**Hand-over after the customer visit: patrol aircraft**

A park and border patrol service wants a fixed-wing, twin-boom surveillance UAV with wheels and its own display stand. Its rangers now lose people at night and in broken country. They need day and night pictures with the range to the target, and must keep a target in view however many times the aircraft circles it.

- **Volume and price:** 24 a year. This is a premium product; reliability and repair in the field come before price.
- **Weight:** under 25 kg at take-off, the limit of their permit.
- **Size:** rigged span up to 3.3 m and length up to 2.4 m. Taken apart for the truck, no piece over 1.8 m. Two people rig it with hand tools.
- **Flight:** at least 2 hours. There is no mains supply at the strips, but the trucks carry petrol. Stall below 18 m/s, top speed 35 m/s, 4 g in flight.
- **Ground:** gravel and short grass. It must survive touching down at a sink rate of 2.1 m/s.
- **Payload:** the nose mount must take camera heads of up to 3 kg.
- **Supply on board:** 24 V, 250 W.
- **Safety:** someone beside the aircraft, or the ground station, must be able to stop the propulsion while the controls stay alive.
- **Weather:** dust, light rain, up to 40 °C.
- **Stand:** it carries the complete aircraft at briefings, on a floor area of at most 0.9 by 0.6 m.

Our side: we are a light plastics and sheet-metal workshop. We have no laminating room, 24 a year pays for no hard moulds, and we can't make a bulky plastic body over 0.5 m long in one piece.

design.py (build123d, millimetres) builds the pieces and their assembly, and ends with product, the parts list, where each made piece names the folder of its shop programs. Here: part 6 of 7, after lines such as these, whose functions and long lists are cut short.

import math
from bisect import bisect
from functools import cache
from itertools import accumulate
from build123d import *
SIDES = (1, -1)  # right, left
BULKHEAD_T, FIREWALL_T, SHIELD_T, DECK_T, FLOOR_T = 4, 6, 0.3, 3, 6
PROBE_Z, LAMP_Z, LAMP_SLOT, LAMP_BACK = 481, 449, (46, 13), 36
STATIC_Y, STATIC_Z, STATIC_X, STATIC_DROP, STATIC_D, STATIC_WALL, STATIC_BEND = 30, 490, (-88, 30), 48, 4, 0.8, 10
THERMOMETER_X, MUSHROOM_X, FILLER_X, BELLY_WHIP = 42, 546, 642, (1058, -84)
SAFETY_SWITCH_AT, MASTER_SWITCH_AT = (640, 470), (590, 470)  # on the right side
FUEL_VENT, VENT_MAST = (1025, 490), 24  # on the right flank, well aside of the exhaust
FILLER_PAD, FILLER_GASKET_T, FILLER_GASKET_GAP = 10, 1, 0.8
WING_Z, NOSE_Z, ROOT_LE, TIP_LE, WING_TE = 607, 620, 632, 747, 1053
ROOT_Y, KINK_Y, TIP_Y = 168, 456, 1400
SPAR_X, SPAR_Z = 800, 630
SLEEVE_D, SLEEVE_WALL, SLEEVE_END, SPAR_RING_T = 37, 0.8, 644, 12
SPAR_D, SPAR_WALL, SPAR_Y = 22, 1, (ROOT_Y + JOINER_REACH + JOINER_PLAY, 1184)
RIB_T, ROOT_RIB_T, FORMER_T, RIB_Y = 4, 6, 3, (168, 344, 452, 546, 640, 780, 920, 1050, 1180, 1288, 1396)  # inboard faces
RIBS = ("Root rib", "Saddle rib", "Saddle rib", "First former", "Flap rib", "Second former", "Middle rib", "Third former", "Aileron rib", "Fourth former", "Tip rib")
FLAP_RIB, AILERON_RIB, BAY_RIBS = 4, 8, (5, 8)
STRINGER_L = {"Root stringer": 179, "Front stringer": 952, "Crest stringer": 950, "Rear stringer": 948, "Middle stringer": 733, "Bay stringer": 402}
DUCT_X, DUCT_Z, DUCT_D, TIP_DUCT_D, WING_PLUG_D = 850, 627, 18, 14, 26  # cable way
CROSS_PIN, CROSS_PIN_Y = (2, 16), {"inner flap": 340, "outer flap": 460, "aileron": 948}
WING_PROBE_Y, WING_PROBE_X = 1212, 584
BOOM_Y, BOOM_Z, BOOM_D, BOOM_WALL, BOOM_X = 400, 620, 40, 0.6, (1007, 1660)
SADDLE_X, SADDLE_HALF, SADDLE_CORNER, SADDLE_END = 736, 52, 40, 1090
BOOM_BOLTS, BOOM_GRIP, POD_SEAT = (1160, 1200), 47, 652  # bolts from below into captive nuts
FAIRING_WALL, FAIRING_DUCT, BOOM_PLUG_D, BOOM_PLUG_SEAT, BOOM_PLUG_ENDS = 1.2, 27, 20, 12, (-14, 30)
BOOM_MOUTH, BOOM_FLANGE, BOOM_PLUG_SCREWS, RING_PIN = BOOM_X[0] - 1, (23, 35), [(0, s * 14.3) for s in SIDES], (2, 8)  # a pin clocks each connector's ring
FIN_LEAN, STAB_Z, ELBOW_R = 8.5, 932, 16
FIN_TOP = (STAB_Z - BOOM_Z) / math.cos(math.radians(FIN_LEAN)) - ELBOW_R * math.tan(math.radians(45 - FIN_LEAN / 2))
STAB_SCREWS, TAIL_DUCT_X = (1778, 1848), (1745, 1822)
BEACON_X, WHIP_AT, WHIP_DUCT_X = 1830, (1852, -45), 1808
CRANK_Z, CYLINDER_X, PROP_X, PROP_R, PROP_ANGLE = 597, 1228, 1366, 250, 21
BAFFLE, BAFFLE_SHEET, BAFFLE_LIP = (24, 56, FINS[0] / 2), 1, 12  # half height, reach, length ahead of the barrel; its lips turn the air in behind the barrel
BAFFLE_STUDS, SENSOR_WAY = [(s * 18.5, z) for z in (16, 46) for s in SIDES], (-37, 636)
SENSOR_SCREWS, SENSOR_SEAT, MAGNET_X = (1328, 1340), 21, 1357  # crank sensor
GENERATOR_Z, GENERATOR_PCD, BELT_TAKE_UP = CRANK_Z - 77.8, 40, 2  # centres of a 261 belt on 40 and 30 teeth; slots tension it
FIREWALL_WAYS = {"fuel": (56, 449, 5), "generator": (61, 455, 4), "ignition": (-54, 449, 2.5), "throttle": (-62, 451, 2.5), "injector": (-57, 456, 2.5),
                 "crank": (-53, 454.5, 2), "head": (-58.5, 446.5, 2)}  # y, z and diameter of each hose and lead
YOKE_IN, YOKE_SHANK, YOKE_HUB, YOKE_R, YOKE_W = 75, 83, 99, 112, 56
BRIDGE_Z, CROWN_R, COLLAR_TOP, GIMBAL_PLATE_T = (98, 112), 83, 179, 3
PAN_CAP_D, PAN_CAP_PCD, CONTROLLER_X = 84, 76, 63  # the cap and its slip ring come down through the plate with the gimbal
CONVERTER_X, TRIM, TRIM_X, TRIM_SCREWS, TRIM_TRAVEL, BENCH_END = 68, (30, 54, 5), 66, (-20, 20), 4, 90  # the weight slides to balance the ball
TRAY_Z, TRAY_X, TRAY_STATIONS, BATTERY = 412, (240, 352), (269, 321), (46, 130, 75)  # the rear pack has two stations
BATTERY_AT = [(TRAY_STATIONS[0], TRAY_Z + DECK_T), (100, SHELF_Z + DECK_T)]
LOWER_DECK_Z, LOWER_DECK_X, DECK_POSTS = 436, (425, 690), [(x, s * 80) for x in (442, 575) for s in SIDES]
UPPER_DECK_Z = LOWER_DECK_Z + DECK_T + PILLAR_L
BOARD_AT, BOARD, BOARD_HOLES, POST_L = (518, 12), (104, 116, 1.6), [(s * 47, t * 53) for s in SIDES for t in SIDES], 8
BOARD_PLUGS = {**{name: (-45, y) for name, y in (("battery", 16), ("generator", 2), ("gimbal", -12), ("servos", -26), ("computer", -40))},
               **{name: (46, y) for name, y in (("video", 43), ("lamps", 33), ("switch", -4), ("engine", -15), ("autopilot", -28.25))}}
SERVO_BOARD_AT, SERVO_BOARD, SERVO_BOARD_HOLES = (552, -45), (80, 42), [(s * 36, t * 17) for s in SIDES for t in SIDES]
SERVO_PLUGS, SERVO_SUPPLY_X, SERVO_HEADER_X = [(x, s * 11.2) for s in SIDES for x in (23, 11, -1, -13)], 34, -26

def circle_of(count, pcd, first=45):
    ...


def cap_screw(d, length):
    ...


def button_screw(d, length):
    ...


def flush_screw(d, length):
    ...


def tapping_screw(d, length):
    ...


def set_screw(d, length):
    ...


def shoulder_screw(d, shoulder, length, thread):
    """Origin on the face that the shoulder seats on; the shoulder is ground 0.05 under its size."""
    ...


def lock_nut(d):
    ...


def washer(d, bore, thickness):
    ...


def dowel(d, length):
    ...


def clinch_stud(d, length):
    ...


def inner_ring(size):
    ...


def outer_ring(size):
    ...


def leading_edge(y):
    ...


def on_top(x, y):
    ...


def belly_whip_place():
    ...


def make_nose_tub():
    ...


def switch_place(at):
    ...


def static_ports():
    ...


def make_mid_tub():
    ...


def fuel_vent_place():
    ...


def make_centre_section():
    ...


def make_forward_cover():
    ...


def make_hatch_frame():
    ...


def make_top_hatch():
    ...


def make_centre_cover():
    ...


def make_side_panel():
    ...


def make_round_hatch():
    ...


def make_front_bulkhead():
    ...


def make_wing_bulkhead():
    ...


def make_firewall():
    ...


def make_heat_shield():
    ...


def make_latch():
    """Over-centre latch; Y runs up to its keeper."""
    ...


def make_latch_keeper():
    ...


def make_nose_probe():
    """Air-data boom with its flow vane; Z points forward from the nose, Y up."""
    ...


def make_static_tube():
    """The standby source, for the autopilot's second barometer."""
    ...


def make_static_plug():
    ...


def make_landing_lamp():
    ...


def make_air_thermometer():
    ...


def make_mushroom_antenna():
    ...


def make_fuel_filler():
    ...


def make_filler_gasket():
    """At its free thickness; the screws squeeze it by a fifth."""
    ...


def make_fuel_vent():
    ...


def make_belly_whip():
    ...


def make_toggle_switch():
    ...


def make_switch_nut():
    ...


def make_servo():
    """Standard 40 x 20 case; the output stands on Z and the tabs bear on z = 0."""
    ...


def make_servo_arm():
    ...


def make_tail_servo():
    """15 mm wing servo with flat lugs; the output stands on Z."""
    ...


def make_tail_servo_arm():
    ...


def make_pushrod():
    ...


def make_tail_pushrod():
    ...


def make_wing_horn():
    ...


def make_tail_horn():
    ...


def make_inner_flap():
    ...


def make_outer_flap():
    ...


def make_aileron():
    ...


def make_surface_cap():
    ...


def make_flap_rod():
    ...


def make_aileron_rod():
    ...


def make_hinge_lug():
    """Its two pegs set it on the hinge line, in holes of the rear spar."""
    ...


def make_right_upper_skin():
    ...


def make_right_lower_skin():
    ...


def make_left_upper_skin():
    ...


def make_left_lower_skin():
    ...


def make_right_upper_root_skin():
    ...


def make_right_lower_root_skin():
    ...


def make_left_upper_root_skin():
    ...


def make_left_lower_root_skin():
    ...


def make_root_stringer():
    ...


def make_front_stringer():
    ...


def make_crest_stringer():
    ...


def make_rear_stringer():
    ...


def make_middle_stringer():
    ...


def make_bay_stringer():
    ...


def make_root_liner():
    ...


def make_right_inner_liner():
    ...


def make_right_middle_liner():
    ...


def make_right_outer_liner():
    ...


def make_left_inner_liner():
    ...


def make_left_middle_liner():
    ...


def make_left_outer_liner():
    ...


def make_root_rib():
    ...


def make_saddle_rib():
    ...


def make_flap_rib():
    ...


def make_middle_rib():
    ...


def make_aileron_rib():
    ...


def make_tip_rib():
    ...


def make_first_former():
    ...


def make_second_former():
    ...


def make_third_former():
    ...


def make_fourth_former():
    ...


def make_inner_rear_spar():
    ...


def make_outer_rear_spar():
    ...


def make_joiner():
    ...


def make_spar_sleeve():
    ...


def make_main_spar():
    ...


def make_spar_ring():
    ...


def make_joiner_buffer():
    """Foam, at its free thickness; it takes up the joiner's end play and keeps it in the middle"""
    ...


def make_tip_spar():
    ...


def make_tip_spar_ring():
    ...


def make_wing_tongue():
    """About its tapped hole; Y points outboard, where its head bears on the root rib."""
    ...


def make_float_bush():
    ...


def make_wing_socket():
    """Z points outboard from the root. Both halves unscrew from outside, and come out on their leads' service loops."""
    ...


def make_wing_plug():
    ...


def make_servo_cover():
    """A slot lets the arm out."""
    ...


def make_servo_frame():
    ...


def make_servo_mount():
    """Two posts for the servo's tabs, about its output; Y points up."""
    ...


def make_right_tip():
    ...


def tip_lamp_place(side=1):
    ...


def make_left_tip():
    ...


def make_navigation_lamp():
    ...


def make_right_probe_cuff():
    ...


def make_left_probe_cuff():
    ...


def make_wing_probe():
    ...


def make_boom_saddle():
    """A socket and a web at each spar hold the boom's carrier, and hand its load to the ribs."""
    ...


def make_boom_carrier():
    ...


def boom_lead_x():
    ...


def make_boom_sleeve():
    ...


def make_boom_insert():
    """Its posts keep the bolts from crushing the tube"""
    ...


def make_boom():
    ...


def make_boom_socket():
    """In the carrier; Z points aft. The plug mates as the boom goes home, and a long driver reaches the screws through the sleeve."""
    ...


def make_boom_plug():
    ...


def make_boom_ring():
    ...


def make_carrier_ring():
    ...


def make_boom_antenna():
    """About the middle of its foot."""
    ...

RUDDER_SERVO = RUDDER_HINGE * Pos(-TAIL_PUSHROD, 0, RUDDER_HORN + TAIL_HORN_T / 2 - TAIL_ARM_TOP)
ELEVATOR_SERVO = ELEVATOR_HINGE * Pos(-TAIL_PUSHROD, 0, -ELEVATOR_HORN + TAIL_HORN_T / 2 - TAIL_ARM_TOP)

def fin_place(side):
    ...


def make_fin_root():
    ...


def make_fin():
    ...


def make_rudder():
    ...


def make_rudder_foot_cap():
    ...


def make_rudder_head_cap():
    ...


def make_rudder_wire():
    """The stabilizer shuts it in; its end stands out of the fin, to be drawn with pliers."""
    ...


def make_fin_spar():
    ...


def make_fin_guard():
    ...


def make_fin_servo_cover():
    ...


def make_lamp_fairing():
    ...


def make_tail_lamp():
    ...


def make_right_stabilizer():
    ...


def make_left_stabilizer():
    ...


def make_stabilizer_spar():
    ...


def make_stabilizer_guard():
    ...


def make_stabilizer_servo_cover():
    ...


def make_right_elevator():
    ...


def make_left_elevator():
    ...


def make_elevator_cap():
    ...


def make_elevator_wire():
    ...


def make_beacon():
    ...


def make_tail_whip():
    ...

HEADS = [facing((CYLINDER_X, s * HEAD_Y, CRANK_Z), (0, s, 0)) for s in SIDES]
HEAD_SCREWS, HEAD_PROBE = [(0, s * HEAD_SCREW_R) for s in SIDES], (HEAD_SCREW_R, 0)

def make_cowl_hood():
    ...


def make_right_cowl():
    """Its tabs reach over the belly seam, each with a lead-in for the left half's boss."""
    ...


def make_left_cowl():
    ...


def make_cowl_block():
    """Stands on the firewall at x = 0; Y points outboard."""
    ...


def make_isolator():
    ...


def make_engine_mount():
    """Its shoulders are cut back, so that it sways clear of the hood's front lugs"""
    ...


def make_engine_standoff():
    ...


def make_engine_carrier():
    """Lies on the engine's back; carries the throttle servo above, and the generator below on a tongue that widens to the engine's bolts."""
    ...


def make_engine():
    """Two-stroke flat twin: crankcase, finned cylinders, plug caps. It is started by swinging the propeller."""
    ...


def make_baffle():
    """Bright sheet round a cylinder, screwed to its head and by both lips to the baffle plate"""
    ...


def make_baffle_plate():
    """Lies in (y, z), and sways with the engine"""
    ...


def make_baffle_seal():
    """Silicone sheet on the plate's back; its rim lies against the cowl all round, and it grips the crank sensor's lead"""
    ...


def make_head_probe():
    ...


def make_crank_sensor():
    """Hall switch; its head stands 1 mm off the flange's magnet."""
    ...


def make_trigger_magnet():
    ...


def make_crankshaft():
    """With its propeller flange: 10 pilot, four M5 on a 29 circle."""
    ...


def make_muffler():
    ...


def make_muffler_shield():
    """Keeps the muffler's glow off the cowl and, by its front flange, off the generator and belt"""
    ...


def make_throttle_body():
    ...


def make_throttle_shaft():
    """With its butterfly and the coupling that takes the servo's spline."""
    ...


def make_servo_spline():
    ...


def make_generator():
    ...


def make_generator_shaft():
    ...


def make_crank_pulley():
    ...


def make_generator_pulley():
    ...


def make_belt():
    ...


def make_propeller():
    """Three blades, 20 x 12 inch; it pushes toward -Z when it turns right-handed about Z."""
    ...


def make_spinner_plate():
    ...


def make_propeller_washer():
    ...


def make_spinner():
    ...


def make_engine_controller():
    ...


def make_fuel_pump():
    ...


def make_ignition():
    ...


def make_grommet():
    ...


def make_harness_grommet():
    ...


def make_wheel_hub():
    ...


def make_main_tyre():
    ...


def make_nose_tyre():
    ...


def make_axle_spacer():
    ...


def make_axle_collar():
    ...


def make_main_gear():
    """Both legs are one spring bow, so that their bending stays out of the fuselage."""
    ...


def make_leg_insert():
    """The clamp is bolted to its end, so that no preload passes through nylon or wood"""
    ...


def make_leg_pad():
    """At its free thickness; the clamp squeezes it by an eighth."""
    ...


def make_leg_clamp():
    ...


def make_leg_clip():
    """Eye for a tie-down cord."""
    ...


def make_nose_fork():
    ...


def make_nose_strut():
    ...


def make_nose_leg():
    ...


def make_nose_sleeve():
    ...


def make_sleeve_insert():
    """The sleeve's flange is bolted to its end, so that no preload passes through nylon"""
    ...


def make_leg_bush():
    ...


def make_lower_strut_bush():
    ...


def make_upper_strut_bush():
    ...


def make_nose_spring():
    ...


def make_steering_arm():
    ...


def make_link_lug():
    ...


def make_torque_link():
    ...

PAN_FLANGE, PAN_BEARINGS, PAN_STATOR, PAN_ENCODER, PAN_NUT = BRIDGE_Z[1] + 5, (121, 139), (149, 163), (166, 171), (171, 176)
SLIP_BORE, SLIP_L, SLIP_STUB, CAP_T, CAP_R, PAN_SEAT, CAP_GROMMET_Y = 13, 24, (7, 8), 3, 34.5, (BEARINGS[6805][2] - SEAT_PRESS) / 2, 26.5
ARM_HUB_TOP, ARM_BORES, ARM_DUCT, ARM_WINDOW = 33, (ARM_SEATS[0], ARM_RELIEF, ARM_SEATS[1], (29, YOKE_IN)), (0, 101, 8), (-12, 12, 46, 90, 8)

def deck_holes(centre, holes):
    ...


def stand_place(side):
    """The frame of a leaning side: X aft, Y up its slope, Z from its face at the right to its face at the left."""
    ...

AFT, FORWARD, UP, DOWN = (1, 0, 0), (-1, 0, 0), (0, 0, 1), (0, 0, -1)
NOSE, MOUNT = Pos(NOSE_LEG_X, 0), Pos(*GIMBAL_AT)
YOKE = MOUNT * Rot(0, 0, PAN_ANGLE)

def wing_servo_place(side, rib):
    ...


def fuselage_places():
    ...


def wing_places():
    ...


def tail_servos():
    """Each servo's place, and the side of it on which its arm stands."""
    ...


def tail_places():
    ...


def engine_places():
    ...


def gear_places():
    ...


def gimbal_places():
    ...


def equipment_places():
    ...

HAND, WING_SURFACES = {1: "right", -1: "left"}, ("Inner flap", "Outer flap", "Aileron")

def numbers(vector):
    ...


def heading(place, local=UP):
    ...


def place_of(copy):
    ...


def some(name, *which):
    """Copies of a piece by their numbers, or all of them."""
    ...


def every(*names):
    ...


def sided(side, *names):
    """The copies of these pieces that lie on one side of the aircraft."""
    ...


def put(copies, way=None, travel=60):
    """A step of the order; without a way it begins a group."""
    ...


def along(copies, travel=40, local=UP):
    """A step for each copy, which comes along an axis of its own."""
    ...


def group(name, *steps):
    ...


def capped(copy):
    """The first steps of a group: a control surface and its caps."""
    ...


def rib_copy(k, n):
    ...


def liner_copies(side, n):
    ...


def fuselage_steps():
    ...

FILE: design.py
def wing_steps(side, n):
    hand, out, one = HAND[side].title(), (0, side, 0), lambda name: f"{name}-{n}"
    inboard, mine = (0, -side, 0), lambda *names: sided(side, *names)
    threaded = lambda first, last, end: [step for k in range(first, last + 1) for step in put(rib_copy(k, n), out, end - RIB_Y[k] + 10)]
    servos = [step for k in (n, n + 2) for step in
              group(f"wing servo {k}", put(f"Servo cover-{k}"), put(f"Servo mount-{k}", UP, 10), put([f"Wing servo-{k}", f"Wing servo arm-{k}"], UP, 50),
                    along([f"Wing servo {part}-{4 * k - i}" for part in ("screw", "nut") for i in range(4)], 20))]
    surfaces = [step for name, k in (("Outer flap", n), ("Aileron", n + 2)) for step in
                group(f"{HAND[side]} {name.lower()} surface", capped(one(name)), along([f"Wing horn-{k}"], 30, (0, 1, 0)))]
    return [*servos, *surfaces, *group(f"{HAND[side]} inner flap surface", capped(one("Inner flap"))),
            *group(f"{HAND[side]} root", put(one("Root rib")), put([*map(one, ("Incidence pin", "Wing tongue"))], out, 40), put(one("Wing plug"), inboard, 30),
                   along(some("Plug screw", 2 * n - 1, 2 * n), 10)),
            *group(f"{HAND[side]} spar", put(one("Main spar")), put(f"Spar ring-{n + 2}", inboard, 180), put(one("Spar ring"), inboard, 30), put(one("Joiner buffer"), inboard, 10)),
            *group(f"{HAND[side]} tip spar", put(one("Tip spar")), put(f"Tip spar ring-{n + 2}", inboard, 90), put(one("Tip spar ring"), inboard, 20)),
            *group(f"{HAND[side]} carrier", put(one("Boom carrier")), put(one("Carrier ring"), AFT, 140), put(one("Ring pin"), UP, 15)),
            *group(f"{HAND[side]} wing", put(one("Spar sleeve")), put(one("Boom saddle"), out, 310), put(f"@{HAND[side]} carrier", AFT, 280),
                   put(f"Saddle rib-{n}", inboard, 190), put(f"Saddle rib-{n + 2}", out, 200), put(f"@{HAND[side]} root", inboard),
                   threaded(3, FLAP_RIB, SLEEVE_END), put(f"@{HAND[side]} spar", out, 180), threaded(FLAP_RIB + 1, AILERON_RIB, SPAR_Y[1]), put(f"@{HAND[side]} tip spar", out, 90),
                   threaded(AILERON_RIB + 1, len(RIBS) - 1, TIP_Y), put(one("Inner rear spar"), AFT, 140), put(one("Outer rear spar"), AFT, 140), put(mine("Hinge lug"), AFT, 20),
                   put(mine("Servo frame"), DOWN, 20), along(mine(*STRINGER_L), 15), [step for liner in liner_copies(side, n) for step in put(liner, FORWARD, 20)],
                   [step for name in ("root skin", "skin") for step in (*put(f"{hand} lower {name}-1", DOWN), *put(f"{hand} upper {name}-1", UP))],
                   put(f"@wing servo {n}", DOWN, 40), put(f"@wing servo {n + 2}", DOWN, 40),
                   put(mine("Servo cover screw"), DOWN, 15), put(f"@{HAND[side]} inner flap surface", AFT, 140),
                   put([f"@{HAND[side]} outer flap surface"], AFT, 140), put([f"@{HAND[side]} aileron surface"], AFT, 140), put(one("Flap rod"), inboard, 790), put(one("Aileron rod"), out, 470),
                   along(mine("Cross pin"), 20), along(mine("Wing pushrod", "Wing arm pin", "Wing horn pin"), 15), put(f"{hand} tip-1", out, 20), along(["Green lamp-1" if side > 0 else "Red lamp-1"], 20),
                   put(f"{hand} probe cuff-1", FORWARD, 30), along([one("Wing probe")]), put(one("Boom socket"), AFT, 150),
                   along(some("Float bush", 2 * n + 3, 2 * n + 4) + some("Socket screw", 2 * n + 3, 2 * n + 4), 140), put(one("Boom sleeve"), AFT, 50),
                   put(mine("Boom nut"), UP, 15), put(one("Boom antenna"), UP, 20))]


def tail_steps():
    def servo_steps(k, cover):
        servo, side = tail_servos()[k - 1]
        out = heading(servo, (0, side, 0))
        return [*put([f"Tail servo-{k}", f"Tail servo arm-{k}"], out, 30), *put(cover, out, 30), *along(some("Tail servo screw", 2 * k - 1, 2 * k), 20)]

    link_steps = lambda k: along([f"Tail {part}-{k}" for part in ("pushrod", "arm pin", "horn pin")], 12)
    horn_step = lambda k: along([f"Tail horn-{k}"], 25, (0, 1, 0))
    fins = [step for n, side in enumerate(SIDES, 1) for step in (
        *group(f"{HAND[side]} rudder", capped(f"Rudder-{n}"), horn_step(n)),
        *group(f"{HAND[side]} upper fin", put(f"Fin-{n}"), servo_steps(n, f"Fin servo cover-{n}"), put(f"@{HAND[side]} rudder", heading(place_of(f"Rudder-{n}"), AFT), 110)),
        *group(f"{HAND[side]} fin", put(f"Fin root-{n}"), along([f"Fin spar-{n}"]), put(f"@{HAND[side]} upper fin", heading(place_of(f"Fin spar-{n}")), 300),
               along([f"Rudder wire-{n}"], 400), link_steps(n), put(f"Fin guard-{n}", FORWARD, 50), put(f"Boom-{n}", FORWARD, 110), put(f"Boom insert-{n}", FORWARD, 210),
               put(f"Boom ring-{n}", FORWARD, 30), put(f"Ring pin-{n + 2}", UP, 15), put(f"Boom plug-{n}", FORWARD, 40), along(some("Plug screw", 2 * n + 3, 2 * n + 4), 20)))]
    return [*fins, *group("elevator half", capped("Right elevator-1")), *group("elevator", capped("Left elevator-1"), horn_step(3), put("@elevator half", (0, 1, 0), 10)),
            *group("tail", put("Left stabilizer-1"), put("Stabilizer spar-1", (0, 1, 0), 310), put("Right stabilizer-1", (0, 1, 0), 310), servo_steps(3, "Stabilizer servo cover-1"),
                   put("@elevator", AFT), put("Elevator wire-1", (0, 1, 0), 720), link_steps(3), put("Stabilizer guard-1", FORWARD), put("Stabilizer guard-2", FORWARD), along(every("Beacon", "Tail whip"), 15),
                   [step for side in SIDES for step in put(f"@{HAND[side]} fin", heading(fin_place(side), DOWN), 20)], along(every("Stabilizer screw")),
                   along(["Lamp fairing-1"], 30, (0, -1, 0)), along(["Tail lamp-1"], 20))]


def order():
    """The aircraft is rigged and de-rigged on its wheels, and lifted onto the stand whole."""
    lean = heading(stand_place(1))
    return [*put("Right stand side-1"), *put(every("Stand rib"), lean, 20), *put("Left stand side-1", heading(stand_place(-1)), 20), *put("Stand spine-1", AFT, 90), *put("Stand cradle-1", AFT, 20),
            *put(every("Stand pad", "Cradle pad"), UP, 20),
            *group("aircraft", fuselage_steps(), put("Joiner-1", (0, 1, 0), 650), wing_steps(1, 1), put("@right wing", (0, 1, 0), 310), wing_steps(-1, 2), put("@left wing", (0, -1, 0), 310),
                   along(every("Wing screw"), 45), put("Centre cover-1", UP), along(every("Centre cover screw"), 15), tail_steps(), put("@tail", AFT, 320), along(every("Boom bolt"), 70)),
            *put("@aircraft", UP, 420), {"put": every("Stand strap"), "in_place": "tied"}]


# ---------------------------------------------------------------- Cables and hoses
def lead(d, finish, *corners, on="airframe"):
    """A cable from corner to corner, bent on 3.3 diameters."""
    points = [Vector(c.position if isinstance(c, Location) else c) for c in corners]
    ways = [(b - a).normalized() for a, b in zip(points, points[1:])]
    marks = [(points[0], ways[0])]
    for corner, before, after in zip(points[1:], ways, ways[1:]):
        setback = 3.3 * d * math.tan(math.radians(before.get_angle(after)) / 2)
        marks += [(corner - before * setback, before), (corner + after * setback, after)]
    return {"d": d, "finish": finish, "through": [[on, [round(v, 2) for v in p], numbers(way)] for p, way in [*marks, (points[-1], ways[-1])]]}


def plug(name, z):
    """A plug of the power board, and the corner above it."""
    x, y = deck_holes(BOARD_AT, [BOARD_PLUGS[name]])[0]
    return (x, y, LOWER_DECK_Z + DECK_T + POST_L + BOARD[2]), (x, y, z)


def servo_plug(x, y, z):
    """A plug of the servo board, and the corner above it."""
    x, y = deck_holes(SERVO_BOARD_AT, [(x, y)])[0]
    return (x, y, UPPER_DECK_Z + DECK_T + POST_L + BOARD[2]), (x, y, z)


def to_socket(side, dx, dz, y):
    """The last of a lead's way to a wing's socket."""
    return [(DUCT_X + dx, side * y, 560 + dz), (DUCT_X + dx, side * y, DUCT_Z + dz), (DUCT_X + dx, side * (ROOT_Y - 30), DUCT_Z + dz)]


def servo_cables():
    """The servo board's supply and signals, and a lead of three 0.35 mm2 cores for each servo: three to the right wing, four to the left, one to the nose leg."""
    lanes = [(1, k) for k in range(3)] + [(-1, k) for k in range(4)]
    spots = [*SERVO_PLUGS[:3], *SERVO_PLUGS[4:]]
    return [
        *[lead(3.6, finish, *servo_plug(SERVO_SUPPLY_X, y, 540), (655, end, 540), (655, end, 517)) for finish, y, end in ((POWER, -3.6, -43.7), (SIGNAL, 3.6, -34))],
        lead(4, SIGNAL, *servo_plug(SERVO_HEADER_X, 0, 538), (541, -12, 538), (541, -12, 515)),
        *[lead(2.5, SIGNAL, *servo_plug(*at, 552 + 3 * k), (680, side * (60 + 3 * k), 553), (740, side * (60 + 3 * k), 554), *to_socket(side, 3 * k - 5, -6, 60 + 3 * k))
          for at, (side, k) in zip(spots, lanes)],
        lead(2.5, SIGNAL, *servo_plug(*SERVO_PLUGS[3], 532), (500, -25, 522), (436, -25, 520), (436, -4, 500), (440, -3, 426), (444, -22, 394), (482, -24, 392), (482, -10, 392))]


def fuselage_cables():
    filler, whip = on_top(FILLER_X, 0), belly_whip_place()
    return [
        lead(4, POWER, (427, 44, 447), (408, 44, 447), (398, 50, 470), (380, 86, 470), (BATTERY_AT[0][0] + 16, 86, 470), (BATTERY_AT[0][0] + 16, 65, 470)),
        lead(4, POWER, (427, 24, 447), (408, 24, 447), (398, -50, 470), (380, -86, 470), (250, -84, 474), (170, -50, 490), (BATTERY_AT[1][0] + BATTERY[0] / 2, -50, 490)),
        lead(4, POWER, *plug("battery", 478), (444, 34, 478), (444, 34, 453)),
        lead(2, SIGNAL, (451, 44, 450), (451, 44, 486), (480, 50, 486), (590, 62, 478), switch_place(MASTER_SWITCH_AT) * Pos(0, 0, -26)),
        lead(4, POWER, *plug("generator", 488), (540, 14, 488), (596, 48, 488), (596, 48, 462)),
        lead(4, POWER, *plug("servos", 482), (573, -7, 482), (573, -7, 514), (599, -24, 514)),
        lead(3, POWER, *plug("gimbal", 490), (430, 2, 490), (400, 2, 500), (229, 2, 500), (229, 17, 478), (229, 17, 455)),
        lead(3, POWER, *plug("video", 475), (582, 76, 475), (580, 76, 512), (595, 44, 512)),
        *[lead(2, POWER, *plug("lamps", 466), (570 + s * 2, 30, 482), (570 + s * 2, 30, 564), (740, s * 52, 564), *to_socket(s, -7, 0, 52)) for s in SIDES],
        lead(3, POWER, *plug("switch", 464), (590, 16, 476), (640, 70, 476), switch_place(SAFETY_SWITCH_AT) * Pos(0, 0, -26)),
        lead(3, POWER, *plug("engine", 474), (690, -20, 474), (712, -72, 474), (1000, -72, 484), (1030, -15, 530), (1052, -15, 530)),
        lead(3, SIGNAL, *plug("autopilot", 466), (564, -1, 488), (564, -1, 510), (547, -4, 510)),
        lead(3, POWER, *plug("computer", 470), (598, -27, 470), (598, -27, 448.6)),
        *[lead(2, SIGNAL, (459, s * 12, 515), (459, s * 12, 528), (x, y, 528), (x, y, z)) for s, x, y, z in ((1, 477.5, 46, 512), (-1, 464.5, -42, 514))],
        # The GNSS lead hangs in a loop that lets the cover be lifted off, and has a plug at the autopilot.
        lead(3, SIGNAL, (541, 0, 515), (541, 0, 574), (420, -16, 580), (420, 16, 592), (MUSHROOM_X, 0, 596), on_top(MUSHROOM_X, 0) * Pos(0, 0, -8)),
        lead(2, SIGNAL, (547, 16, 507), (570, 18, 507), (579, 5, 509), (579, 5, 492), (598, -8, 466), (598, -8, 448.6)),
        lead(3, SIGNAL, (604, -68, 463), (604, -68, 484), (430, -72, 484), (400, -60, 500), (229, -17, 500), (229, -17, 455)),
        lead(3, SIGNAL, (640, -68, 463), (640, -68, 484), (692, 0, 484), (692, 30, 512), (665, 30, 512)),
        lead(2.5, SIGNAL, (665, 14, 516), (690, 10, 516), (712, -64, 520), (1020, -80, 505), (*BELLY_WHIP, 468), whip * Pos(0, 0, -5)),
        lead(2.5, SIGNAL, (524, 0, 518), (524, 0, 546), (690, -40, 546), (1020, -40, 560), (1052, -10, 560)),
        *[lead(2, SIGNAL, (522.5, 46 + s * 9, 512), (522.5, 46 + s * 9, 568), (740, s * 56, 568), *to_socket(s, -3, 4, 56)) for s in SIDES],
        lead(2, SIGNAL, (499.5, -42, 514), (499.5, -42, 571), (740, 48, 574), *to_socket(1, 4, 4, 48)),
        *[lead(3, HOSE, (524, s * 15, 518), (524, s * 15, 540), (545, s * 16, 547), (740, s * 76, 548), *to_socket(s, 6, 0, 76)) for s in SIDES],
        lead(3.5, HOSE, (18, 0, PROBE_Z), (36, 0, PROBE_Z), (62, 4, 538), (140, 6, 539), (300, 6, 516), (430, 6, 512), (453, 6, 512)),
        lead(2.4, HOSE, (STATIC_X[1], STATIC_Y, STATIC_Z), (42, STATIC_Y, STATIC_Z), (68, 14, 537), (140, 14, 538), (300, 14, 516), (430, 14, 512), (453, 14, 512)),
        *[lead(3.4, HOSE, at * Pos(0, 0, -11), at * Pos(0, 0, -28), (432, s * 76, 506), (432, s * 10, 507), (453, s * 10, 507)) for at, s in zip(static_ports(), SIDES)],
        lead(1.5, SIGNAL, on_top(THERMOMETER_X, 0) * Pos(0, 0, -5), on_top(THERMOMETER_X, 0) * Pos(0, 0, -14), (72, -5, 537), (140, -2, 539), (300, -2, 518), (430, -2, 515), (453, 0, 515)),
        lead(2, POWER, (LAMP_BACK, 0, LAMP_Z), (44, 0, LAMP_Z), (44, -10, 496), (70, -14, 537), (140, -18, 538), (300, -16, 512), (400, -14, 508), (430, -10, 493), *plug("lamps", 493)[::-1]),
        lead(7, FUEL, filler * Pos(0, 0, FILLER_GASKET_GAP - 21.5), (FILLER_X + 1, 0, 584), (733, 0, 584), (733, 0, 528)),
        lead(5, FUEL, (733, 8.5, 528), (733, 8.5, 552), (FUEL_VENT[0] - 14, 40, 552), fuel_vent_place() * Pos(0, 0, -45), fuel_vent_place() * Pos(0, 0, -14)),  # the tank breathes overboard
        lead(5, FUEL, (929, 0, 450), (990, 0, 450), (1010, -10, 470), (1046.5, -10, 470))]


def engine_cables():
    way = lambda name, *xs: [(x, *FIREWALL_WAYS[name][:2]) for x in xs]
    through = lambda name, start, x, end: [(1052, -19, start), (x, -19, start), (x, FIREWALL_WAYS[name][0], FIREWALL_WAYS[name][1] + 40), *way(name, x, end)]
    over_cylinder = lambda dy: [(1144, -52 - dy, 600), (1172, -50 - dy, 640)]
    probe = [HEADS[1] * Pos(HEAD_PROBE[0], up, z) for up, z in ((14, 15), (0, 15), (0, BAFFLE_SHEET + 7))]
    return [
        lead(2.5, POWER, (1060, 24, 524), (1060, 42, 524), (1055, 42, 493), (1055, 22, 493)),
        lead(2.5, POWER, *through("ignition", 520, 1038, 1116), (1120, -17, 442), (1098.3, -17, 442)),
        lead(2.5, SIGNAL, *through("throttle", 540, 1026, 1108), (1110, -56, 612), (1110, -46, 652), (1112, -16, 655), (1125.3, -16, 655)),
        lead(2.5, SIGNAL, *through("injector", 550, 1032, 1102), (1135, -58, 600), (1170, -48, 650), (1228, -28, 650), (1228, -5.5, 643.8)),
        lead(2, SIGNAL, *through("crank", 556, 1044, 1114), *over_cylinder(0), (1240, *SENSOR_WAY), (1272, *SENSOR_WAY), (1304, -26, 622), (1308, -23, CRANK_Z), (SENSOR_SCREWS[0] - 5, -23, CRANK_Z)),
        lead(2, SIGNAL, *through("head", 562, 1020, 1122), *over_cylinder(3), (1195, -58, 611), (1195, -112, 611), *probe),
        *[lead(4, POWER, (1098.3, s * 6, 434), (1126, s * 6, 436), (1176, s * 52, 480), (1193, s * 60, 560), (1193, s * 60, CRANK_Z), (1193, s * 111, CRANK_Z), (1222, s * 111, CRANK_Z)) for s in SIDES],
        lead(4, POWER, (1180, 25, GENERATOR_Z), (1180, 48, GENERATOR_Z), (1160, 66, 470), *way("generator", 1104, 1040), (980, 72, 470), (716, 72, 470), (694, 40, 455), (660, 40, 455)),
        lead(5, FUEL, (1046.5, 8, 470), (1012, 8, 470), *way("fuel", 1012, 1118), (1125, 56, 520), (1140, 54, 600), (1175, 48, 645), (1230, 40, 645), (1230, 5.5, 644))]


def wing_cables(side):
    fin, lamp, nose = fin_place(side), tip_lamp_place(side), leading_edge(WING_PROBE_Y)
    lanes = [(DUCT_X + dx, DUCT_Z + dz) for dx, dz in circle_of(8, 11.2, -67.5)]
    outboard = lambda k, y: [(lanes[k][0], side * (ROOT_Y + 20), lanes[k][1]), (lanes[k][0], side * y, lanes[k][1])]
    servo = lambda k, rib: lead(2.5, SIGNAL, *outboard(k, RIB_Y[rib] - 50), *[wing_servo_place(side, rib) * Pos(-15, 0, z) for z in (-58, -27)])
    to_boom = lambda k, d, finish: lead(d, finish, *outboard(k, BOOM_Y + 4 * k - 4), *[(x, side * (BOOM_Y + 4 * k - 4), BOOM_Z + 4) for x in (950, BOOM_MOUTH + BOOM_PLUG_ENDS[0])])
    in_boom = lambda k: [(BOOM_MOUTH + dx, side * (BOOM_Y + dy), lanes[k][1] - 6) for dx, dy in ((BOOM_PLUG_ENDS[1], 4), (60, 4), (120, 9))]
    tail = lambda k, y: [*in_boom(k), (BOOM_X[1] - 30, side * (BOOM_Y + 9), lanes[k][1] - 4), *[fin * Pos(x, side * y, -9) for x in (1686, TAIL_DUCT_X[0])]]
    climb = lambda y: [fin * Pos(x, side * y, z) for x, z in ((TAIL_DUCT_X[0], 32), (1735, 55), (1745, 100), (1795, 200), (TAIL_DUCT_X[1], 270))]
    elbow = lambda x, y: fin * Pos(x, side * y, FIN_TOP + 13)
    rudder = fin * RUDDER_SERVO
    shared = [servo(7, FLAP_RIB), servo(6, AILERON_RIB),
              lead(2, POWER, *outboard(5, TIP_Y + 12), lamp * Pos(0, 0, -13), lamp),
              lead(3, HOSE, *outboard(4, RIB_Y[AILERON_RIB] + 22), (SPAR_X, side * WING_PROBE_Y, NOSE_Z - 3), (nose + 30, side * WING_PROBE_Y, NOSE_Z), (nose - 4, side * WING_PROBE_Y, NOSE_Z)),
              lead(1.3, SIGNAL, *outboard(3, BOOM_Y - 28), (900, side * (BOOM_Y - 21), BOOM_Z + 19), *[(x, side * BOOM_Y, BOOM_Z + FAIRING_DUCT) for x in (950, SADDLE_END + 10)],
                   *[(x, side * (BOOM_Y - dy), BOOM_Z + 24) for x, dy in ((1135, 10), (boom_lead_x(), 10), (boom_lead_x(), 0))], (boom_lead_x(), side * BOOM_Y, POD_SEAT)),
              to_boom(0, 2.5, SIGNAL), *([to_boom(1, 1.5, POWER), to_boom(2, 1.3, SIGNAL)] if side > 0 else [to_boom(1, 2.5, SIGNAL), to_boom(2, 1.3, POWER)]),
              lead(2.5, SIGNAL, *tail(0, -3.2), fin * Pos(TAIL_DUCT_X[0], side * -3.2, 37), rudder * Pos(-15, 0, -42), rudder * Pos(-15, 0, -32))]
    if side > 0:
        return [*shared, lead(1.5, POWER, *tail(1, 0), *climb(0), elbow(TAIL_DUCT_X[1], 0), (BEACON_X, 20, STAB_Z - 1), (BEACON_X, 0, STAB_Z - 0.5), (BEACON_X, 0, STAB_Z + 5)),
                lead(1.3, SIGNAL, *tail(2, 3), *climb(3), elbow(TAIL_DUCT_X[1] - 3, 3), (WHIP_DUCT_X, 20, STAB_Z), (WHIP_DUCT_X, WHIP_AT[1], STAB_Z - 2), (*WHIP_AT, STAB_Z - 2), (*WHIP_AT, STAB_Z + 2.5))]
    return [*shared, lead(2.5, SIGNAL, *tail(1, 0), *climb(0), elbow(TAIL_DUCT_X[1], 0), ELEVATOR_SERVO * Pos(-15, 0, -32)),
            lead(1.3, POWER, *tail(2, 3), *climb(3), *[fin * Pos(TAIL_DUCT_X[1], y, z) for y, z in ((-3, 284), (-17, 284), (-17, FIN_TOP + 2))])]

def gimbal_cables():
    fixed = lambda d, finish, *spots: lead(d, finish, *[MOUNT * Pos(*p) for p in spots])
    turning = lambda on, d, finish, *spots: lead(d, finish, *[YOKE * Pos(*p) for p in spots], on=on)
    down_arm = lambda s, x: [(x, s * 2, COLLAR_TOP + CAP_T - SLIP_L - SLIP_STUB[1]), (x, s * 2, ARM_DUCT[1]), (x, s * 88, ARM_DUCT[1])]
    socket, front = lambda x, y, z: [(CONTROLLER_X + x, y, 191), (CONTROLLER_X + x, y, z)], CONVERTER_X - 13
    return [
        *[fixed(1.2, POWER, *socket(x - 11, -17, 204 - x), (x, -27, 204 - x), (x, -27, PAN_STATOR[1])) for x in PHASES],
        fixed(2, SIGNAL, *socket(-13, 17, 204), (0, 27.5, 204), (0, 27.5, PAN_ENCODER[0] + 3)),
        *[fixed(2.2, finish, *socket(x, 17, 209), (20, y, 209), (0, y, 209), (0, y, 184)) for finish, x, y in ((POWER, -9, 1.3), (SIGNAL, -1, -1.3))],
        *[turning("yoke", 1.2, POWER, *down_arm(-1, x), (x, -88, 66), (x, -96, 46), (x, -96, 29), (x, -94, 23)) for x in PHASES],
        turning("yoke", 2, SIGNAL, *down_arm(1, -1.7), (-1.7, 88, 66), (-1.7, 96, 46), (-1.7, 96, 27), (-1.7, 88, 22)),
        *[turning("yoke", 1.6, finish, *down_arm(1, x), (x, 88, 84), (x, 106, 44), (x, 107.6, 12), (x, YOKE_HUB + CAP_T + 2, 2)) for finish, x in ((POWER, 0.4), (SIGNAL, 2.2))],
        *[turning("ball", 1.5, finish, (0, YOKE_HUB + CAP_T - SLIP_L - SLIP_STUB[1], z), (0, 60.4, z), (26, 60.4, z), (x, 38, 10), (x, 25, 10)) for finish, x, z in ((POWER, 62, 1.2), (SIGNAL, 66, 2.8))],
        # From the converter, one lead with supply and signal to each of zoom camera, rangefinder, inertial sensor, wide camera and thermal imager
        turning("ball", 2, SIGNAL, (front, -12, 12), (42, -12, 12)),
        turning("ball", 2, SIGNAL, (front, 20, 15), (46, 20, 15), (16, 48, 18), (1, 48, 18)),
        turning("ball", 1.5, SIGNAL, (front, 21, 3), (50, 21, 3), (45, 38, 3), (39, 38, 3)),
        turning("ball", 2, SIGNAL, (front, 19, 11), (37, 24, 11), (35, 24, -25), (13, 38, -25)),
        turning("ball", 2, SIGNAL, (front, 16, 8), (43, 18, 8), (43, 18, -35), (26, -10, -35))]


# Supply rails
#   24 V bus, 15 A: the 250 W generator through its regulator, and two 6S packs through the battery switch, each source on a 15 A fuse of
#       the power board. The switch's ideal diodes keep one pack from feeding the other; the outside master switch works it.
#       The packs only back the generator up, and are charged out of the aircraft.
#   24 V, 2 A fuse: image computer, which has its own supply board, so that no payload shares a converter with the flight controls.
#   24 V, 5 A fuse: gimbal controller, which drives the pan and tilt motors (3 A peak in a winding) and reads both ring encoders; and the
#       converter in the ball, which gives the zoom camera 12 V, the other cameras, the rangefinder and the inertial sensor 5 V, and sends
#       their pictures by Ethernet to the computer. The pan slip ring's 18 ways: two for each phase of the tilt motor (4 A), four for its
#       encoder, two for 24 V, four for Ethernet, two for the inertial sensor. The tilt slip ring carries the last eight.
#   7.4 V, 20 A: dual servo regulator, on a 10 A fuse of the bus, by two 2.5 mm2 wires and an XT60 to the servo board. There each servo has a
#       resettable 2.6 A fuse and its own signal from the autopilot: steering, two flaps, two ailerons, two rudders, elevator (2.5 A stalled each).
#   12 V, 5 A: converter on the power board, for the engine alone: the stop relay's coil and, through the stop circuit, the engine controller,
#       which reads the crank sensor and the head probe and drives ignition, pump, injector and throttle servo.
#   12 V, 5 A: a second converter, on a 3 A fuse of the bus: video transmitter (2 A fuse) and lamps (2 A fuse), which the autopilot switches
#       by a transistor on that board. A short there draws about 2 A from the bus, and leaves the other rails as they are.
#   5 V, 5 A: converter on the power board, for the autopilot alone, whose second input is fed from the servo board. It feeds receiver,
#       telemetry radio and GNSS antenna, and reads the thermometer and the hoses of the probes, the two flush static ports and the standby tube.
#   The five small plugs of the power board are of five families, so that none fits another's place.
# Stop circuit: the outside safety switch lies in series with the board's normally open relay, which the autopilot holds closed.
#   Either stops the engine; the controls stay powered. No axis has a brake.
# Fuel: filler, tank, pump, injector; the tank vents on the right flank. Cooling air: in at the hood and the blisters, through the fins, out just ahead of the propeller;
#   for the electronics, in at the scoop and round the gimbal, out ahead of the firewall.
POWER, SIGNAL, HOSE, FUEL = "#a3231d plastic", "black rubber", "#cfd6d8 plastic", "#d9b43a plastic"
PHASES = (-1.4, 0, 1.4)  # three wires side by side


def cables():
    return [*fuselage_cables(), *servo_cables(), *engine_cables(), *wing_cables(1), *wing_cables(-1), *gimbal_cables()]


if __name__ == "__main__":
    PLACES = fuselage_places() | wing_places() | tail_places() | engine_places() | gear_places() | gimbal_places() | equipment_places()
    assembly = Compound(children=[
        *[at * make_nose_tub() for at in PLACES["Nose tub"]],  # Nose tub
        *[at * make_mid_tub() for at in PLACES["Mid tub"]],  # Mid tub
        *[at * make_centre_section() for at in PLACES["Centre section"]],  # Centre section
        *[at * make_front_bulkhead() for at in PLACES["Front bulkhead"]],  # Front bulkhead
        *[at * make_wing_bulkhead() for at in PLACES["Wing bulkhead"]],  # Wing bulkhead
        *[at * make_firewall() for at in PLACES["Firewall"]],  # Firewall
        *[at * make_heat_shield() for at in PLACES["Heat shield"]],  # Heat shield
        *[at * make_forward_cover() for at in PLACES["Forward cover"]],  # Forward cover
        *[at * make_hatch_frame() for at in PLACES["Hatch frame"]],  # Hatch frame
        *[at * make_top_hatch() for at in PLACES["Top hatch"]],  # Top hatch
        *[at * make_centre_cover() for at in PLACES["Centre cover"]],  # Centre cover
        *[at * make_side_panel() for at in PLACES["Side panel"]],  # Side panel
        *[at * make_round_hatch() for at in PLACES["Round hatch"]],  # Round hatch
        *[at * flush_screw(3, 10) for at in PLACES["Hatch screw"]],  # Hatch screw
        *[at * flush_screw(3, 10) for at in PLACES["Centre cover screw"]],  # Centre cover screw
        *[at * flush_screw(3, 10) for at in PLACES["Panel screw"]],  # Panel screw
        *[at * flush_screw(3, 10) for at in PLACES["Filler screw"]],  # Filler screw
        *[at * make_latch() for at in PLACES["Latch"]],  # Latch
        *[at * make_latch_keeper() for at in PLACES["Latch keeper"]],  # Latch keeper
        *[at * tapping_screw(2.2, 6.5) for at in PLACES["Latch screw"]],  # Latch screw
        *[at * make_nose_probe() for at in PLACES["Nose probe"]],  # Nose probe
        *[at * make_static_tube() for at in PLACES["Static tube"]],  # Static tube
        *[at * make_static_plug() for at in PLACES["Static plug"]],  # Static plug
        *[at * make_landing_lamp() for at in PLACES["Landing lamp"]],  # Landing lamp
        *[at * make_air_thermometer() for at in PLACES["Air thermometer"]],  # Air thermometer
        *[at * make_mushroom_antenna() for at in PLACES["Mushroom antenna"]],  # Mushroom antenna
        *[at * make_fuel_filler() for at in PLACES["Fuel filler"]],  # Fuel filler
        *[at * make_filler_gasket() for at in PLACES["Filler gasket"]],  # Filler gasket
        *[at * make_fuel_vent() for at in PLACES["Fuel vent"]],  # Fuel vent
        *[at * make_belly_whip() for at in PLACES["Belly whip"]],  # Belly whip
        *[at * make_toggle_switch() for at in PLACES["Safety switch"]],  # Safety switch
        *[at * make_toggle_switch() for at in PLACES["Master switch"]],  # Master switch
        *[at * make_switch_nut() for at in PLACES["Switch nut"]],  # Switch nut
        *[at * make_right_upper_skin() for at in PLACES["Right upper skin"]],  # Right upper skin
        *[at * make_right_upper_root_skin() for at in PLACES["Right upper root skin"]],  # Right upper root skin
        *[at * make_right_lower_skin() for at in PLACES["Right lower skin"]],  # Right lower skin
        *[at * make_right_lower_root_skin() for at in PLACES["Right lower root skin"]],  # Right lower root skin
        *[at * make_right_tip() for at in PLACES["Right tip"]],  # Right tip
        *[at * make_right_probe_cuff() for at in PLACES["Right probe cuff"]],  # Right probe cuff
        *[at * make_left_upper_skin() for at in PLACES["Left upper skin"]],  # Left upper skin
        *[at * make_left_upper_root_skin() for at in PLACES["Left upper root skin"]],  # Left upper root skin
        *[at * make_left_lower_skin() for at in PLACES["Left lower skin"]],  # Left lower skin
        *[at * make_left_lower_root_skin() for at in PLACES["Left lower root skin"]],  # Left lower root skin
        *[at * make_left_tip() for at in PLACES["Left tip"]],  # Left tip
        *[at * make_left_probe_cuff() for at in PLACES["Left probe cuff"]],  # Left probe cuff
        *[at * make_root_rib() for at in PLACES["Root rib"]],  # Root rib
        *[at * make_saddle_rib() for at in PLACES["Saddle rib"]],  # Saddle rib
        *[at * make_flap_rib() for at in PLACES["Flap rib"]],  # Flap rib
        *[at * make_middle_rib() for at in PLACES["Middle rib"]],  # Middle rib
        *[at * make_aileron_rib() for at in PLACES["Aileron rib"]],  # Aileron rib
        *[at * make_tip_rib() for at in PLACES["Tip rib"]],  # Tip rib
        *[at * make_first_former() for at in PLACES["First former"]],  # First former
        *[at * make_second_former() for at in PLACES["Second former"]],  # Second former
        *[at * make_third_former() for at in PLACES["Third former"]],  # Third former
        *[at * make_fourth_former() for at in PLACES["Fourth former"]],  # Fourth former
        *[at * make_root_stringer() for at in PLACES["Root stringer"]],  # Root stringer
        *[at * make_front_stringer() for at in PLACES["Front stringer"]],  # Front stringer
        *[at * make_crest_stringer() for at in PLACES["Crest stringer"]],  # Crest stringer
        *[at * make_rear_stringer() for at in PLACES["Rear stringer"]],  # Rear stringer
        *[at * make_middle_stringer() for at in PLACES["Middle stringer"]],  # Middle stringer
        *[at * make_bay_stringer() for at in PLACES["Bay stringer"]],  # Bay stringer
        *[at * make_root_liner() for at in PLACES["Root liner"]],  # Root liner
        *[at * make_right_inner_liner() for at in PLACES["Right inner liner"]],  # Right inner liner
        *[at * make_right_middle_liner() for at in PLACES["Right middle liner"]],  # Right middle liner
        *[at * make_right_outer_liner() for at in PLACES["Right outer liner"]],  # Right outer liner
        *[at * make_left_inner_liner() for at in PLACES["Left inner liner"]],  # Left inner liner
        *[at * make_left_middle_liner() for at in PLACES["Left middle liner"]],  # Left middle liner
        *[at * make_left_outer_liner() for at in PLACES["Left outer liner"]],  # Left outer liner
        *[at * make_inner_rear_spar() for at in PLACES["Inner rear spar"]],  # Inner rear spar
        *[at * make_outer_rear_spar() for at in PLACES["Outer rear spar"]],  # Outer rear spar
        *[at * make_joiner() for at in PLACES["Joiner"]],  # Joiner
        *[at * make_spar_sleeve() for at in PLACES["Spar sleeve"]],  # Spar sleeve
        *[at * make_main_spar() for at in PLACES["Main spar"]],  # Main spar
        *[at * make_tip_spar() for at in PLACES["Tip spar"]],  # Tip spar
        *[at * make_spar_ring() for at in PLACES["Spar ring"]],  # Spar ring
        *[at * make_joiner_buffer() for at in PLACES["Joiner buffer"]],  # Joiner buffer
        *[at * make_tip_spar_ring() for at in PLACES["Tip spar ring"]],  # Tip spar ring
        *[at * dowel(8, 40) for at in PLACES["Incidence pin"]],  # Incidence pin
        *[at * make_wing_tongue() for at in PLACES["Wing tongue"]],  # Wing tongue
        *[at * flush_screw(5, 35) for at in PLACES["Wing screw"]],  # Wing screw
        *[at * make_wing_socket() for at in PLACES["Wing socket"]],  # Wing socket
        *[at * make_wing_plug() for at in PLACES["Wing plug"]],  # Wing plug
        *[at * make_float_bush() for at in PLACES["Float bush"]],  # Float bush
        *[at * tapping_screw(2.2, 9.5) for at in PLACES["Socket screw"]],  # Socket screw
        *[at * tapping_screw(2.2, 6.5) for at in PLACES["Plug screw"]],  # Plug screw
        *[at * make_hinge_lug() for at in PLACES["Hinge lug"]],  # Hinge lug
        *[at * make_inner_flap() for at in PLACES["Inner flap"]],  # Inner flap
        *[at * make_outer_flap() for at in PLACES["Outer flap"]],  # Outer flap
        *[at * make_aileron() for at in PLACES["Aileron"]],  # Aileron
        *[at * make_surface_cap() for at in PLACES["Surface cap"]],  # Surface cap
        *[at * make_flap_rod() for at in PLACES["Flap rod"]],  # Flap rod
        *[at * make_aileron_rod() for at in PLACES["Aileron rod"]],  # Aileron rod
        *[at * dowel(*CROSS_PIN) for at in PLACES["Cross pin"]],  # Cross pin
        *[at * make_wing_horn() for at in PLACES["Wing horn"]],  # Wing horn
        *[at * make_servo() for at in PLACES["Wing servo"]],  # Wing servo
        *[at * make_servo_arm() for at in PLACES["Wing servo arm"]],  # Wing servo arm
        *[at * cap_screw(3, 12) for at in PLACES["Wing servo screw"]],  # Wing servo screw
        *[at * lock_nut(3) for at in PLACES["Wing servo nut"]],  # Wing servo nut
        *[at * make_pushrod() for at in PLACES["Wing pushrod"]],  # Wing pushrod
        *[at * shoulder_screw(3, 4, 4.2, 3) for at in PLACES["Wing arm pin"]],  # Wing arm pin
        *[at * shoulder_screw(3, 4, 4.2, 3) for at in PLACES["Wing horn pin"]],  # Wing horn pin
        *[at * make_servo_frame() for at in PLACES["Servo frame"]],  # Servo frame
        *[at * make_servo_mount() for at in PLACES["Servo mount"]],  # Servo mount
        *[at * make_servo_cover() for at in PLACES["Servo cover"]],  # Servo cover
        *[at * tapping_screw(2.2, 6.5) for at in PLACES["Servo cover screw"]],  # Servo cover screw
        *[at * make_navigation_lamp() for at in PLACES["Green lamp"]],  # Green lamp
        *[at * make_navigation_lamp() for at in PLACES["Red lamp"]],  # Red lamp
        *[at * make_wing_probe() for at in PLACES["Wing probe"]],  # Wing probe
        *[at * make_boom_saddle() for at in PLACES["Boom saddle"]],  # Boom saddle
        *[at * make_boom_sleeve() for at in PLACES["Boom sleeve"]],  # Boom sleeve
        *[at * make_boom() for at in PLACES["Boom"]],  # Boom
        *[at * make_boom_insert() for at in PLACES["Boom insert"]],  # Boom insert
        *[at * make_boom_ring() for at in PLACES["Boom ring"]],  # Boom ring
        *[at * make_boom_carrier() for at in PLACES["Boom carrier"]],  # Boom carrier
        *[at * make_carrier_ring() for at in PLACES["Carrier ring"]],  # Carrier ring
        *[at * dowel(*RING_PIN) for at in PLACES["Ring pin"]],  # Ring pin
        *[at * make_boom_socket() for at in PLACES["Boom socket"]],  # Boom socket
        *[at * make_boom_plug() for at in PLACES["Boom plug"]],  # Boom plug
        *[at * make_boom_antenna() for at in PLACES["Boom antenna"]],  # Boom antenna
        *[at * cap_screw(5, 55) for at in PLACES["Boom bolt"]],  # Boom bolt
        *[at * lock_nut(5) for at in PLACES["Boom nut"]],  # Boom nut
        *[at * make_fin_root() for at in PLACES["Fin root"]],  # Fin root
        *[at * make_fin() for at in PLACES["Fin"]],  # Fin
        *[at * make_fin_servo_cover() for at in PLACES["Fin servo cover"]],  # Fin servo cover
        *[at * make_rudder() for at in PLACES["Rudder"]],  # Rudder
        *[at * make_rudder_foot_cap() for at in PLACES["Rudder foot cap"]],  # Rudder foot cap
        *[at * make_rudder_head_cap() for at in PLACES["Rudder head cap"]],  # Rudder head cap
        *[at * make_lamp_fairing() for at in PLACES["Lamp fairing"]],  # Lamp fairing
        *[at * make_right_stabilizer() for at in PLACES["Right stabilizer"]],  # Right stabilizer
        *[at * make_left_stabilizer() for at in PLACES["Left stabilizer"]],  # Left stabilizer
        *[at * make_stabilizer_servo_cover() for at in PLACES["Stabilizer servo cover"]],  # Stabilizer servo cover
        *[at * make_right_elevator() for at in PLACES["Right elevator"]],  # Right elevator
        *[at * make_left_elevator() for at in PLACES["Left elevator"]],  # Left elevator
        *[at * make_elevator_cap() for at in PLACES["Elevator cap"]],  # Elevator cap
        *[at * make_fin_guard() for at in PLACES["Fin guard"]],  # Fin guard
        *[at * make_stabilizer_guard() for at in PLACES["Stabilizer guard"]],  # Stabilizer guard
        *[at * make_fin_spar() for at in PLACES["Fin spar"]],  # Fin spar
        *[at * make_stabilizer_spar() for at in PLACES["Stabilizer spar"]],  # Stabilizer spar
        *[at * make_rudder_wire() for at in PLACES["Rudder wire"]],  # Rudder wire
        *[at * make_elevator_wire() for at in PLACES["Elevator wire"]],  # Elevator wire
        *[at * tapping_screw(2.9, 19) for at in PLACES["Stabilizer screw"]],  # Stabilizer screw
        *[at * make_tail_lamp() for at in PLACES["Tail lamp"]],  # Tail lamp
        *[at * make_beacon() for at in PLACES["Beacon"]],  # Beacon
        *[at * make_tail_whip() for at in PLACES["Tail whip"]],  # Tail whip
        *[at * make_tail_servo() for at in PLACES["Tail servo"]],  # Tail servo
        *[at * make_tail_servo_arm() for at in PLACES["Tail servo arm"]],  # Tail servo arm
        *[at * tapping_screw(2.2, 13) for at in PLACES["Tail servo screw"]],  # Tail servo screw
        *[at * make_tail_horn() for at in PLACES["Tail horn"]],  # Tail horn
        *[at * make_tail_pushrod() for at in PLACES["Tail pushrod"]],  # Tail pushrod
        *[at * shoulder_screw(2, 3, 3.2, 2) for at in PLACES["Tail arm pin"]],  # Tail arm pin
        *[at * shoulder_screw(2, 3, 3.2, 2) for at in PLACES["Tail horn pin"]],  # Tail horn pin
        *[at * make_cowl_hood() for at in PLACES["Cowl hood"]],  # Cowl hood
        *[at * make_right_cowl() for at in PLACES["Right cowl"]],  # Right cowl
        *[at * make_left_cowl() for at in PLACES["Left cowl"]],  # Left cowl
        *[at * flush_screw(3, 10) for at in PLACES["Hood screw"]],  # Hood screw
        *[at * flush_screw(3, 16) for at in PLACES["Cowl screw"]],  # Cowl screw
        *[at * flush_screw(3, 10) for at in PLACES["Seam screw"]],  # Seam screw
        *[at * make_cowl_block() for at in PLACES["Cowl block"]],  # Cowl block
        *[at * tapping_screw(2.9, 16) for at in PLACES["Cowl block screw"]],  # Cowl block screw
        *[at * make_isolator() for at in PLACES["Isolator"]],  # Isolator
        *[at * washer(15, 5.3, 1.2) for at in PLACES["Isolator washer"]],  # Isolator washer
        *[at * lock_nut(5) for at in PLACES["Isolator nut"]],  # Isolator nut
        *[at * cap_screw(5, 10) for at in PLACES["Isolator screw"]],  # Isolator screw
        *[at * make_engine_mount() for at in PLACES["Engine mount"]],  # Engine mount
        *[at * make_engine_standoff() for at in PLACES["Engine standoff"]],  # Engine standoff
        *[at * cap_screw(5, 70) for at in PLACES["Engine bolt"]],  # Engine bolt
        *[at * make_engine_carrier() for at in PLACES["Engine carrier"]],  # Engine carrier
        *[at * make_engine() for at in PLACES["Engine"]],  # Engine
        *[at * make_crankshaft() for at in PLACES["Crankshaft"]],  # Crankshaft
        *[at * make_baffle() for at in PLACES["Baffle"]],  # Baffle
        *[at * button_screw(3, 6) for at in PLACES["Baffle screw"]],  # Baffle screw
        *[at * clinch_stud(3, 8) for at in PLACES["Baffle stud"]],  # Baffle stud
        *[at * lock_nut(3) for at in PLACES["Baffle nut"]],  # Baffle nut
        *[at * make_baffle_plate() for at in PLACES["Baffle plate"]],  # Baffle plate
        *[at * make_baffle_seal() for at in PLACES["Baffle seal"]],  # Baffle seal
        *[at * make_head_probe() for at in PLACES["Head probe"]],  # Head probe
        *[at * make_crank_sensor() for at in PLACES["Crank sensor"]],  # Crank sensor
        *[at * cap_screw(3, 10) for at in PLACES["Sensor screw"]],  # Sensor screw
        *[at * make_trigger_magnet() for at in PLACES["Trigger magnet"]],  # Trigger magnet
        *[at * make_muffler() for at in PLACES["Muffler"]],  # Muffler
        *[at * make_muffler_shield() for at in PLACES["Muffler shield"]],  # Muffler shield
        *[at * button_screw(4, 6) for at in PLACES["Shield screw"]],  # Shield screw
        *[at * cap_screw(5, 65) for at in PLACES["Muffler screw"]],  # Muffler screw
        *[at * make_throttle_body() for at in PLACES["Throttle body"]],  # Throttle body
        *[at * make_throttle_shaft() for at in PLACES["Throttle shaft"]],  # Throttle shaft
        *[at * cap_screw(4, 12) for at in PLACES["Intake screw"]],  # Intake screw
        *[at * make_servo() for at in PLACES["Throttle servo"]],  # Throttle servo
        *[at * make_servo_spline() for at in PLACES["Servo spline"]],  # Servo spline
        *[at * cap_screw(3, 6) for at in PLACES["Throttle servo screw"]],  # Throttle servo screw
        *[at * make_generator() for at in PLACES["Generator"]],  # Generator
        *[at * make_generator_shaft() for at in PLACES["Generator shaft"]],  # Generator shaft
        *[at * cap_screw(4, 10) for at in PLACES["Generator screw"]],  # Generator screw
        *[at * make_crank_pulley() for at in PLACES["Crank pulley"]],  # Crank pulley
        *[at * make_generator_pulley() for at in PLACES["Generator pulley"]],  # Generator pulley
        *[at * set_screw(4, 5) for at in PLACES["Pulley screw"]],  # Pulley screw
        *[at * make_belt() for at in PLACES["Belt"]],  # Belt
        *[at * make_spinner_plate() for at in PLACES["Spinner plate"]],  # Spinner plate
        *[at * make_propeller() for at in PLACES["Propeller"]],  # Propeller
        *[at * make_propeller_washer() for at in PLACES["Propeller washer"]],  # Propeller washer
        *[at * cap_screw(5, 40) for at in PLACES["Propeller bolt"]],  # Propeller bolt
        *[at * make_spinner() for at in PLACES["Spinner"]],  # Spinner
        *[at * cap_screw(4, 30) for at in PLACES["Spinner screw"]],  # Spinner screw
        *[at * make_engine_controller() for at in PLACES["Engine controller"]],  # Engine controller
        *[at * make_fuel_pump() for at in PLACES["Fuel pump"]],  # Fuel pump
        *[at * make_ignition() for at in PLACES["Ignition"]],  # Ignition
        *[at * cap_screw(3, 14) for at in PLACES["Unit screw"]],  # Unit screw
        *[at * lock_nut(3) for at in PLACES["Unit nut"]],  # Unit nut
        *[at * make_grommet() for at in PLACES["Grommet"]],  # Grommet
        *[at * make_harness_grommet() for at in PLACES["Harness grommet"]],  # Harness grommet
        *[at * make_main_gear() for at in PLACES["Main gear"]],  # Main gear
        *[at * make_leg_insert() for at in PLACES["Leg insert"]],  # Leg insert
        *[at * make_leg_pad() for at in PLACES["Leg pad"]],  # Leg pad
        *[at * make_leg_clamp() for at in PLACES["Leg clamp"]],  # Leg clamp
        *[at * cap_screw(6, 20) for at in PLACES["Leg bolt"]],  # Leg bolt
        *[at * make_leg_clip() for at in PLACES["Leg clip"]],  # Leg clip
        *[at * button_screw(4, 14) for at in PLACES["Clip screw"]],  # Clip screw
        *[at * lock_nut(4) for at in PLACES["Clip nut"]],  # Clip nut
        *[at * make_wheel_hub() for at in PLACES["Wheel hub"]],  # Wheel hub
        *[at * make_main_tyre() for at in PLACES["Main tyre"]],  # Main tyre
        *[at * make_nose_tyre() for at in PLACES["Nose tyre"]],  # Nose tyre
        *[at * inner_ring(608) for at in PLACES["Wheel bearing inner"]],  # Wheel bearing inner
        *[at * outer_ring(608) for at in PLACES["Wheel bearing outer"]],  # Wheel bearing outer
        *[at * make_axle_spacer() for at in PLACES["Axle spacer"]],  # Axle spacer
        *[at * make_axle_collar() for at in PLACES["Axle collar"]],  # Axle collar
        *[at * cap_screw(8, 60) for at in PLACES["Main axle"]],  # Main axle
        *[at * button_screw(8, 70) for at in PLACES["Nose axle"]],  # Nose axle
        *[at * lock_nut(8) for at in PLACES["Axle nut"]],  # Axle nut
        *[at * make_nose_fork() for at in PLACES["Nose fork"]],  # Nose fork
        *[at * make_nose_strut() for at in PLACES["Nose strut"]],  # Nose strut
        *[at * make_nose_leg() for at in PLACES["Nose leg"]],  # Nose leg
        *[at * make_lower_strut_bush() for at in PLACES["Lower strut bush"]],  # Lower strut bush
        *[at * make_upper_strut_bush() for at in PLACES["Upper strut bush"]],  # Upper strut bush
        *[at * make_nose_sleeve() for at in PLACES["Nose sleeve"]],  # Nose sleeve
        *[at * cap_screw(8, 16) for at in PLACES["Fork bolt"]],  # Fork bolt
        *[at * cap_screw(4, 10) for at in PLACES["Fork screw"]],  # Fork screw
        *[at * make_sleeve_insert() for at in PLACES["Sleeve insert"]],  # Sleeve insert
        *[at * button_screw(4, 14) for at in PLACES["Sleeve screw"]],  # Sleeve screw
        *[at * make_leg_bush() for at in PLACES["Leg bush"]],  # Leg bush
        *[at * make_nose_spring() for at in PLACES["Nose spring"]],  # Nose spring
        *[at * cap_screw(5, 110) for at in PLACES["Guide screw"]],  # Guide screw
        *[at * make_steering_arm() for at in PLACES["Steering arm"]],  # Steering arm
        *[at * cap_screw(3, 10) for at in PLACES["Steering arm screw"]],  # Steering arm screw
        *[at * make_link_lug() for at in PLACES["Link lug"]],  # Link lug
        *[at * cap_screw(4, 10) for at in PLACES["Lug screw"]],  # Lug screw
        *[at * make_torque_link() for at in PLACES["Torque link"]],  # Torque link
        *[at * shoulder_screw(4, 5, 4.2, 6) for at in PLACES["Pivot pin"]],  # Pivot pin
        *[at * shoulder_screw(4, 5, 8.2, 6) for at in PLACES["Knee pin"]],  # Knee pin
        *[at * lock_nut(4) for at in PLACES["Knee nut"]],  # Knee nut
        *[at * make_servo() for at in PLACES["Steering servo"]],  # Steering servo
        *[at * make_servo_arm() for at in PLACES["Steering servo arm"]],  # Steering servo arm
        *[at * tapping_screw(2.9, 9.5) for at in PLACES["Steering servo screw"]],  # Steering servo screw
        *[at * make_pushrod() for at in PLACES["Steering pushrod"]],  # Steering pushrod
        *[at * shoulder_screw(3, 4, 4.2, 3) for at in PLACES["Steering pin"]],  # Steering pin
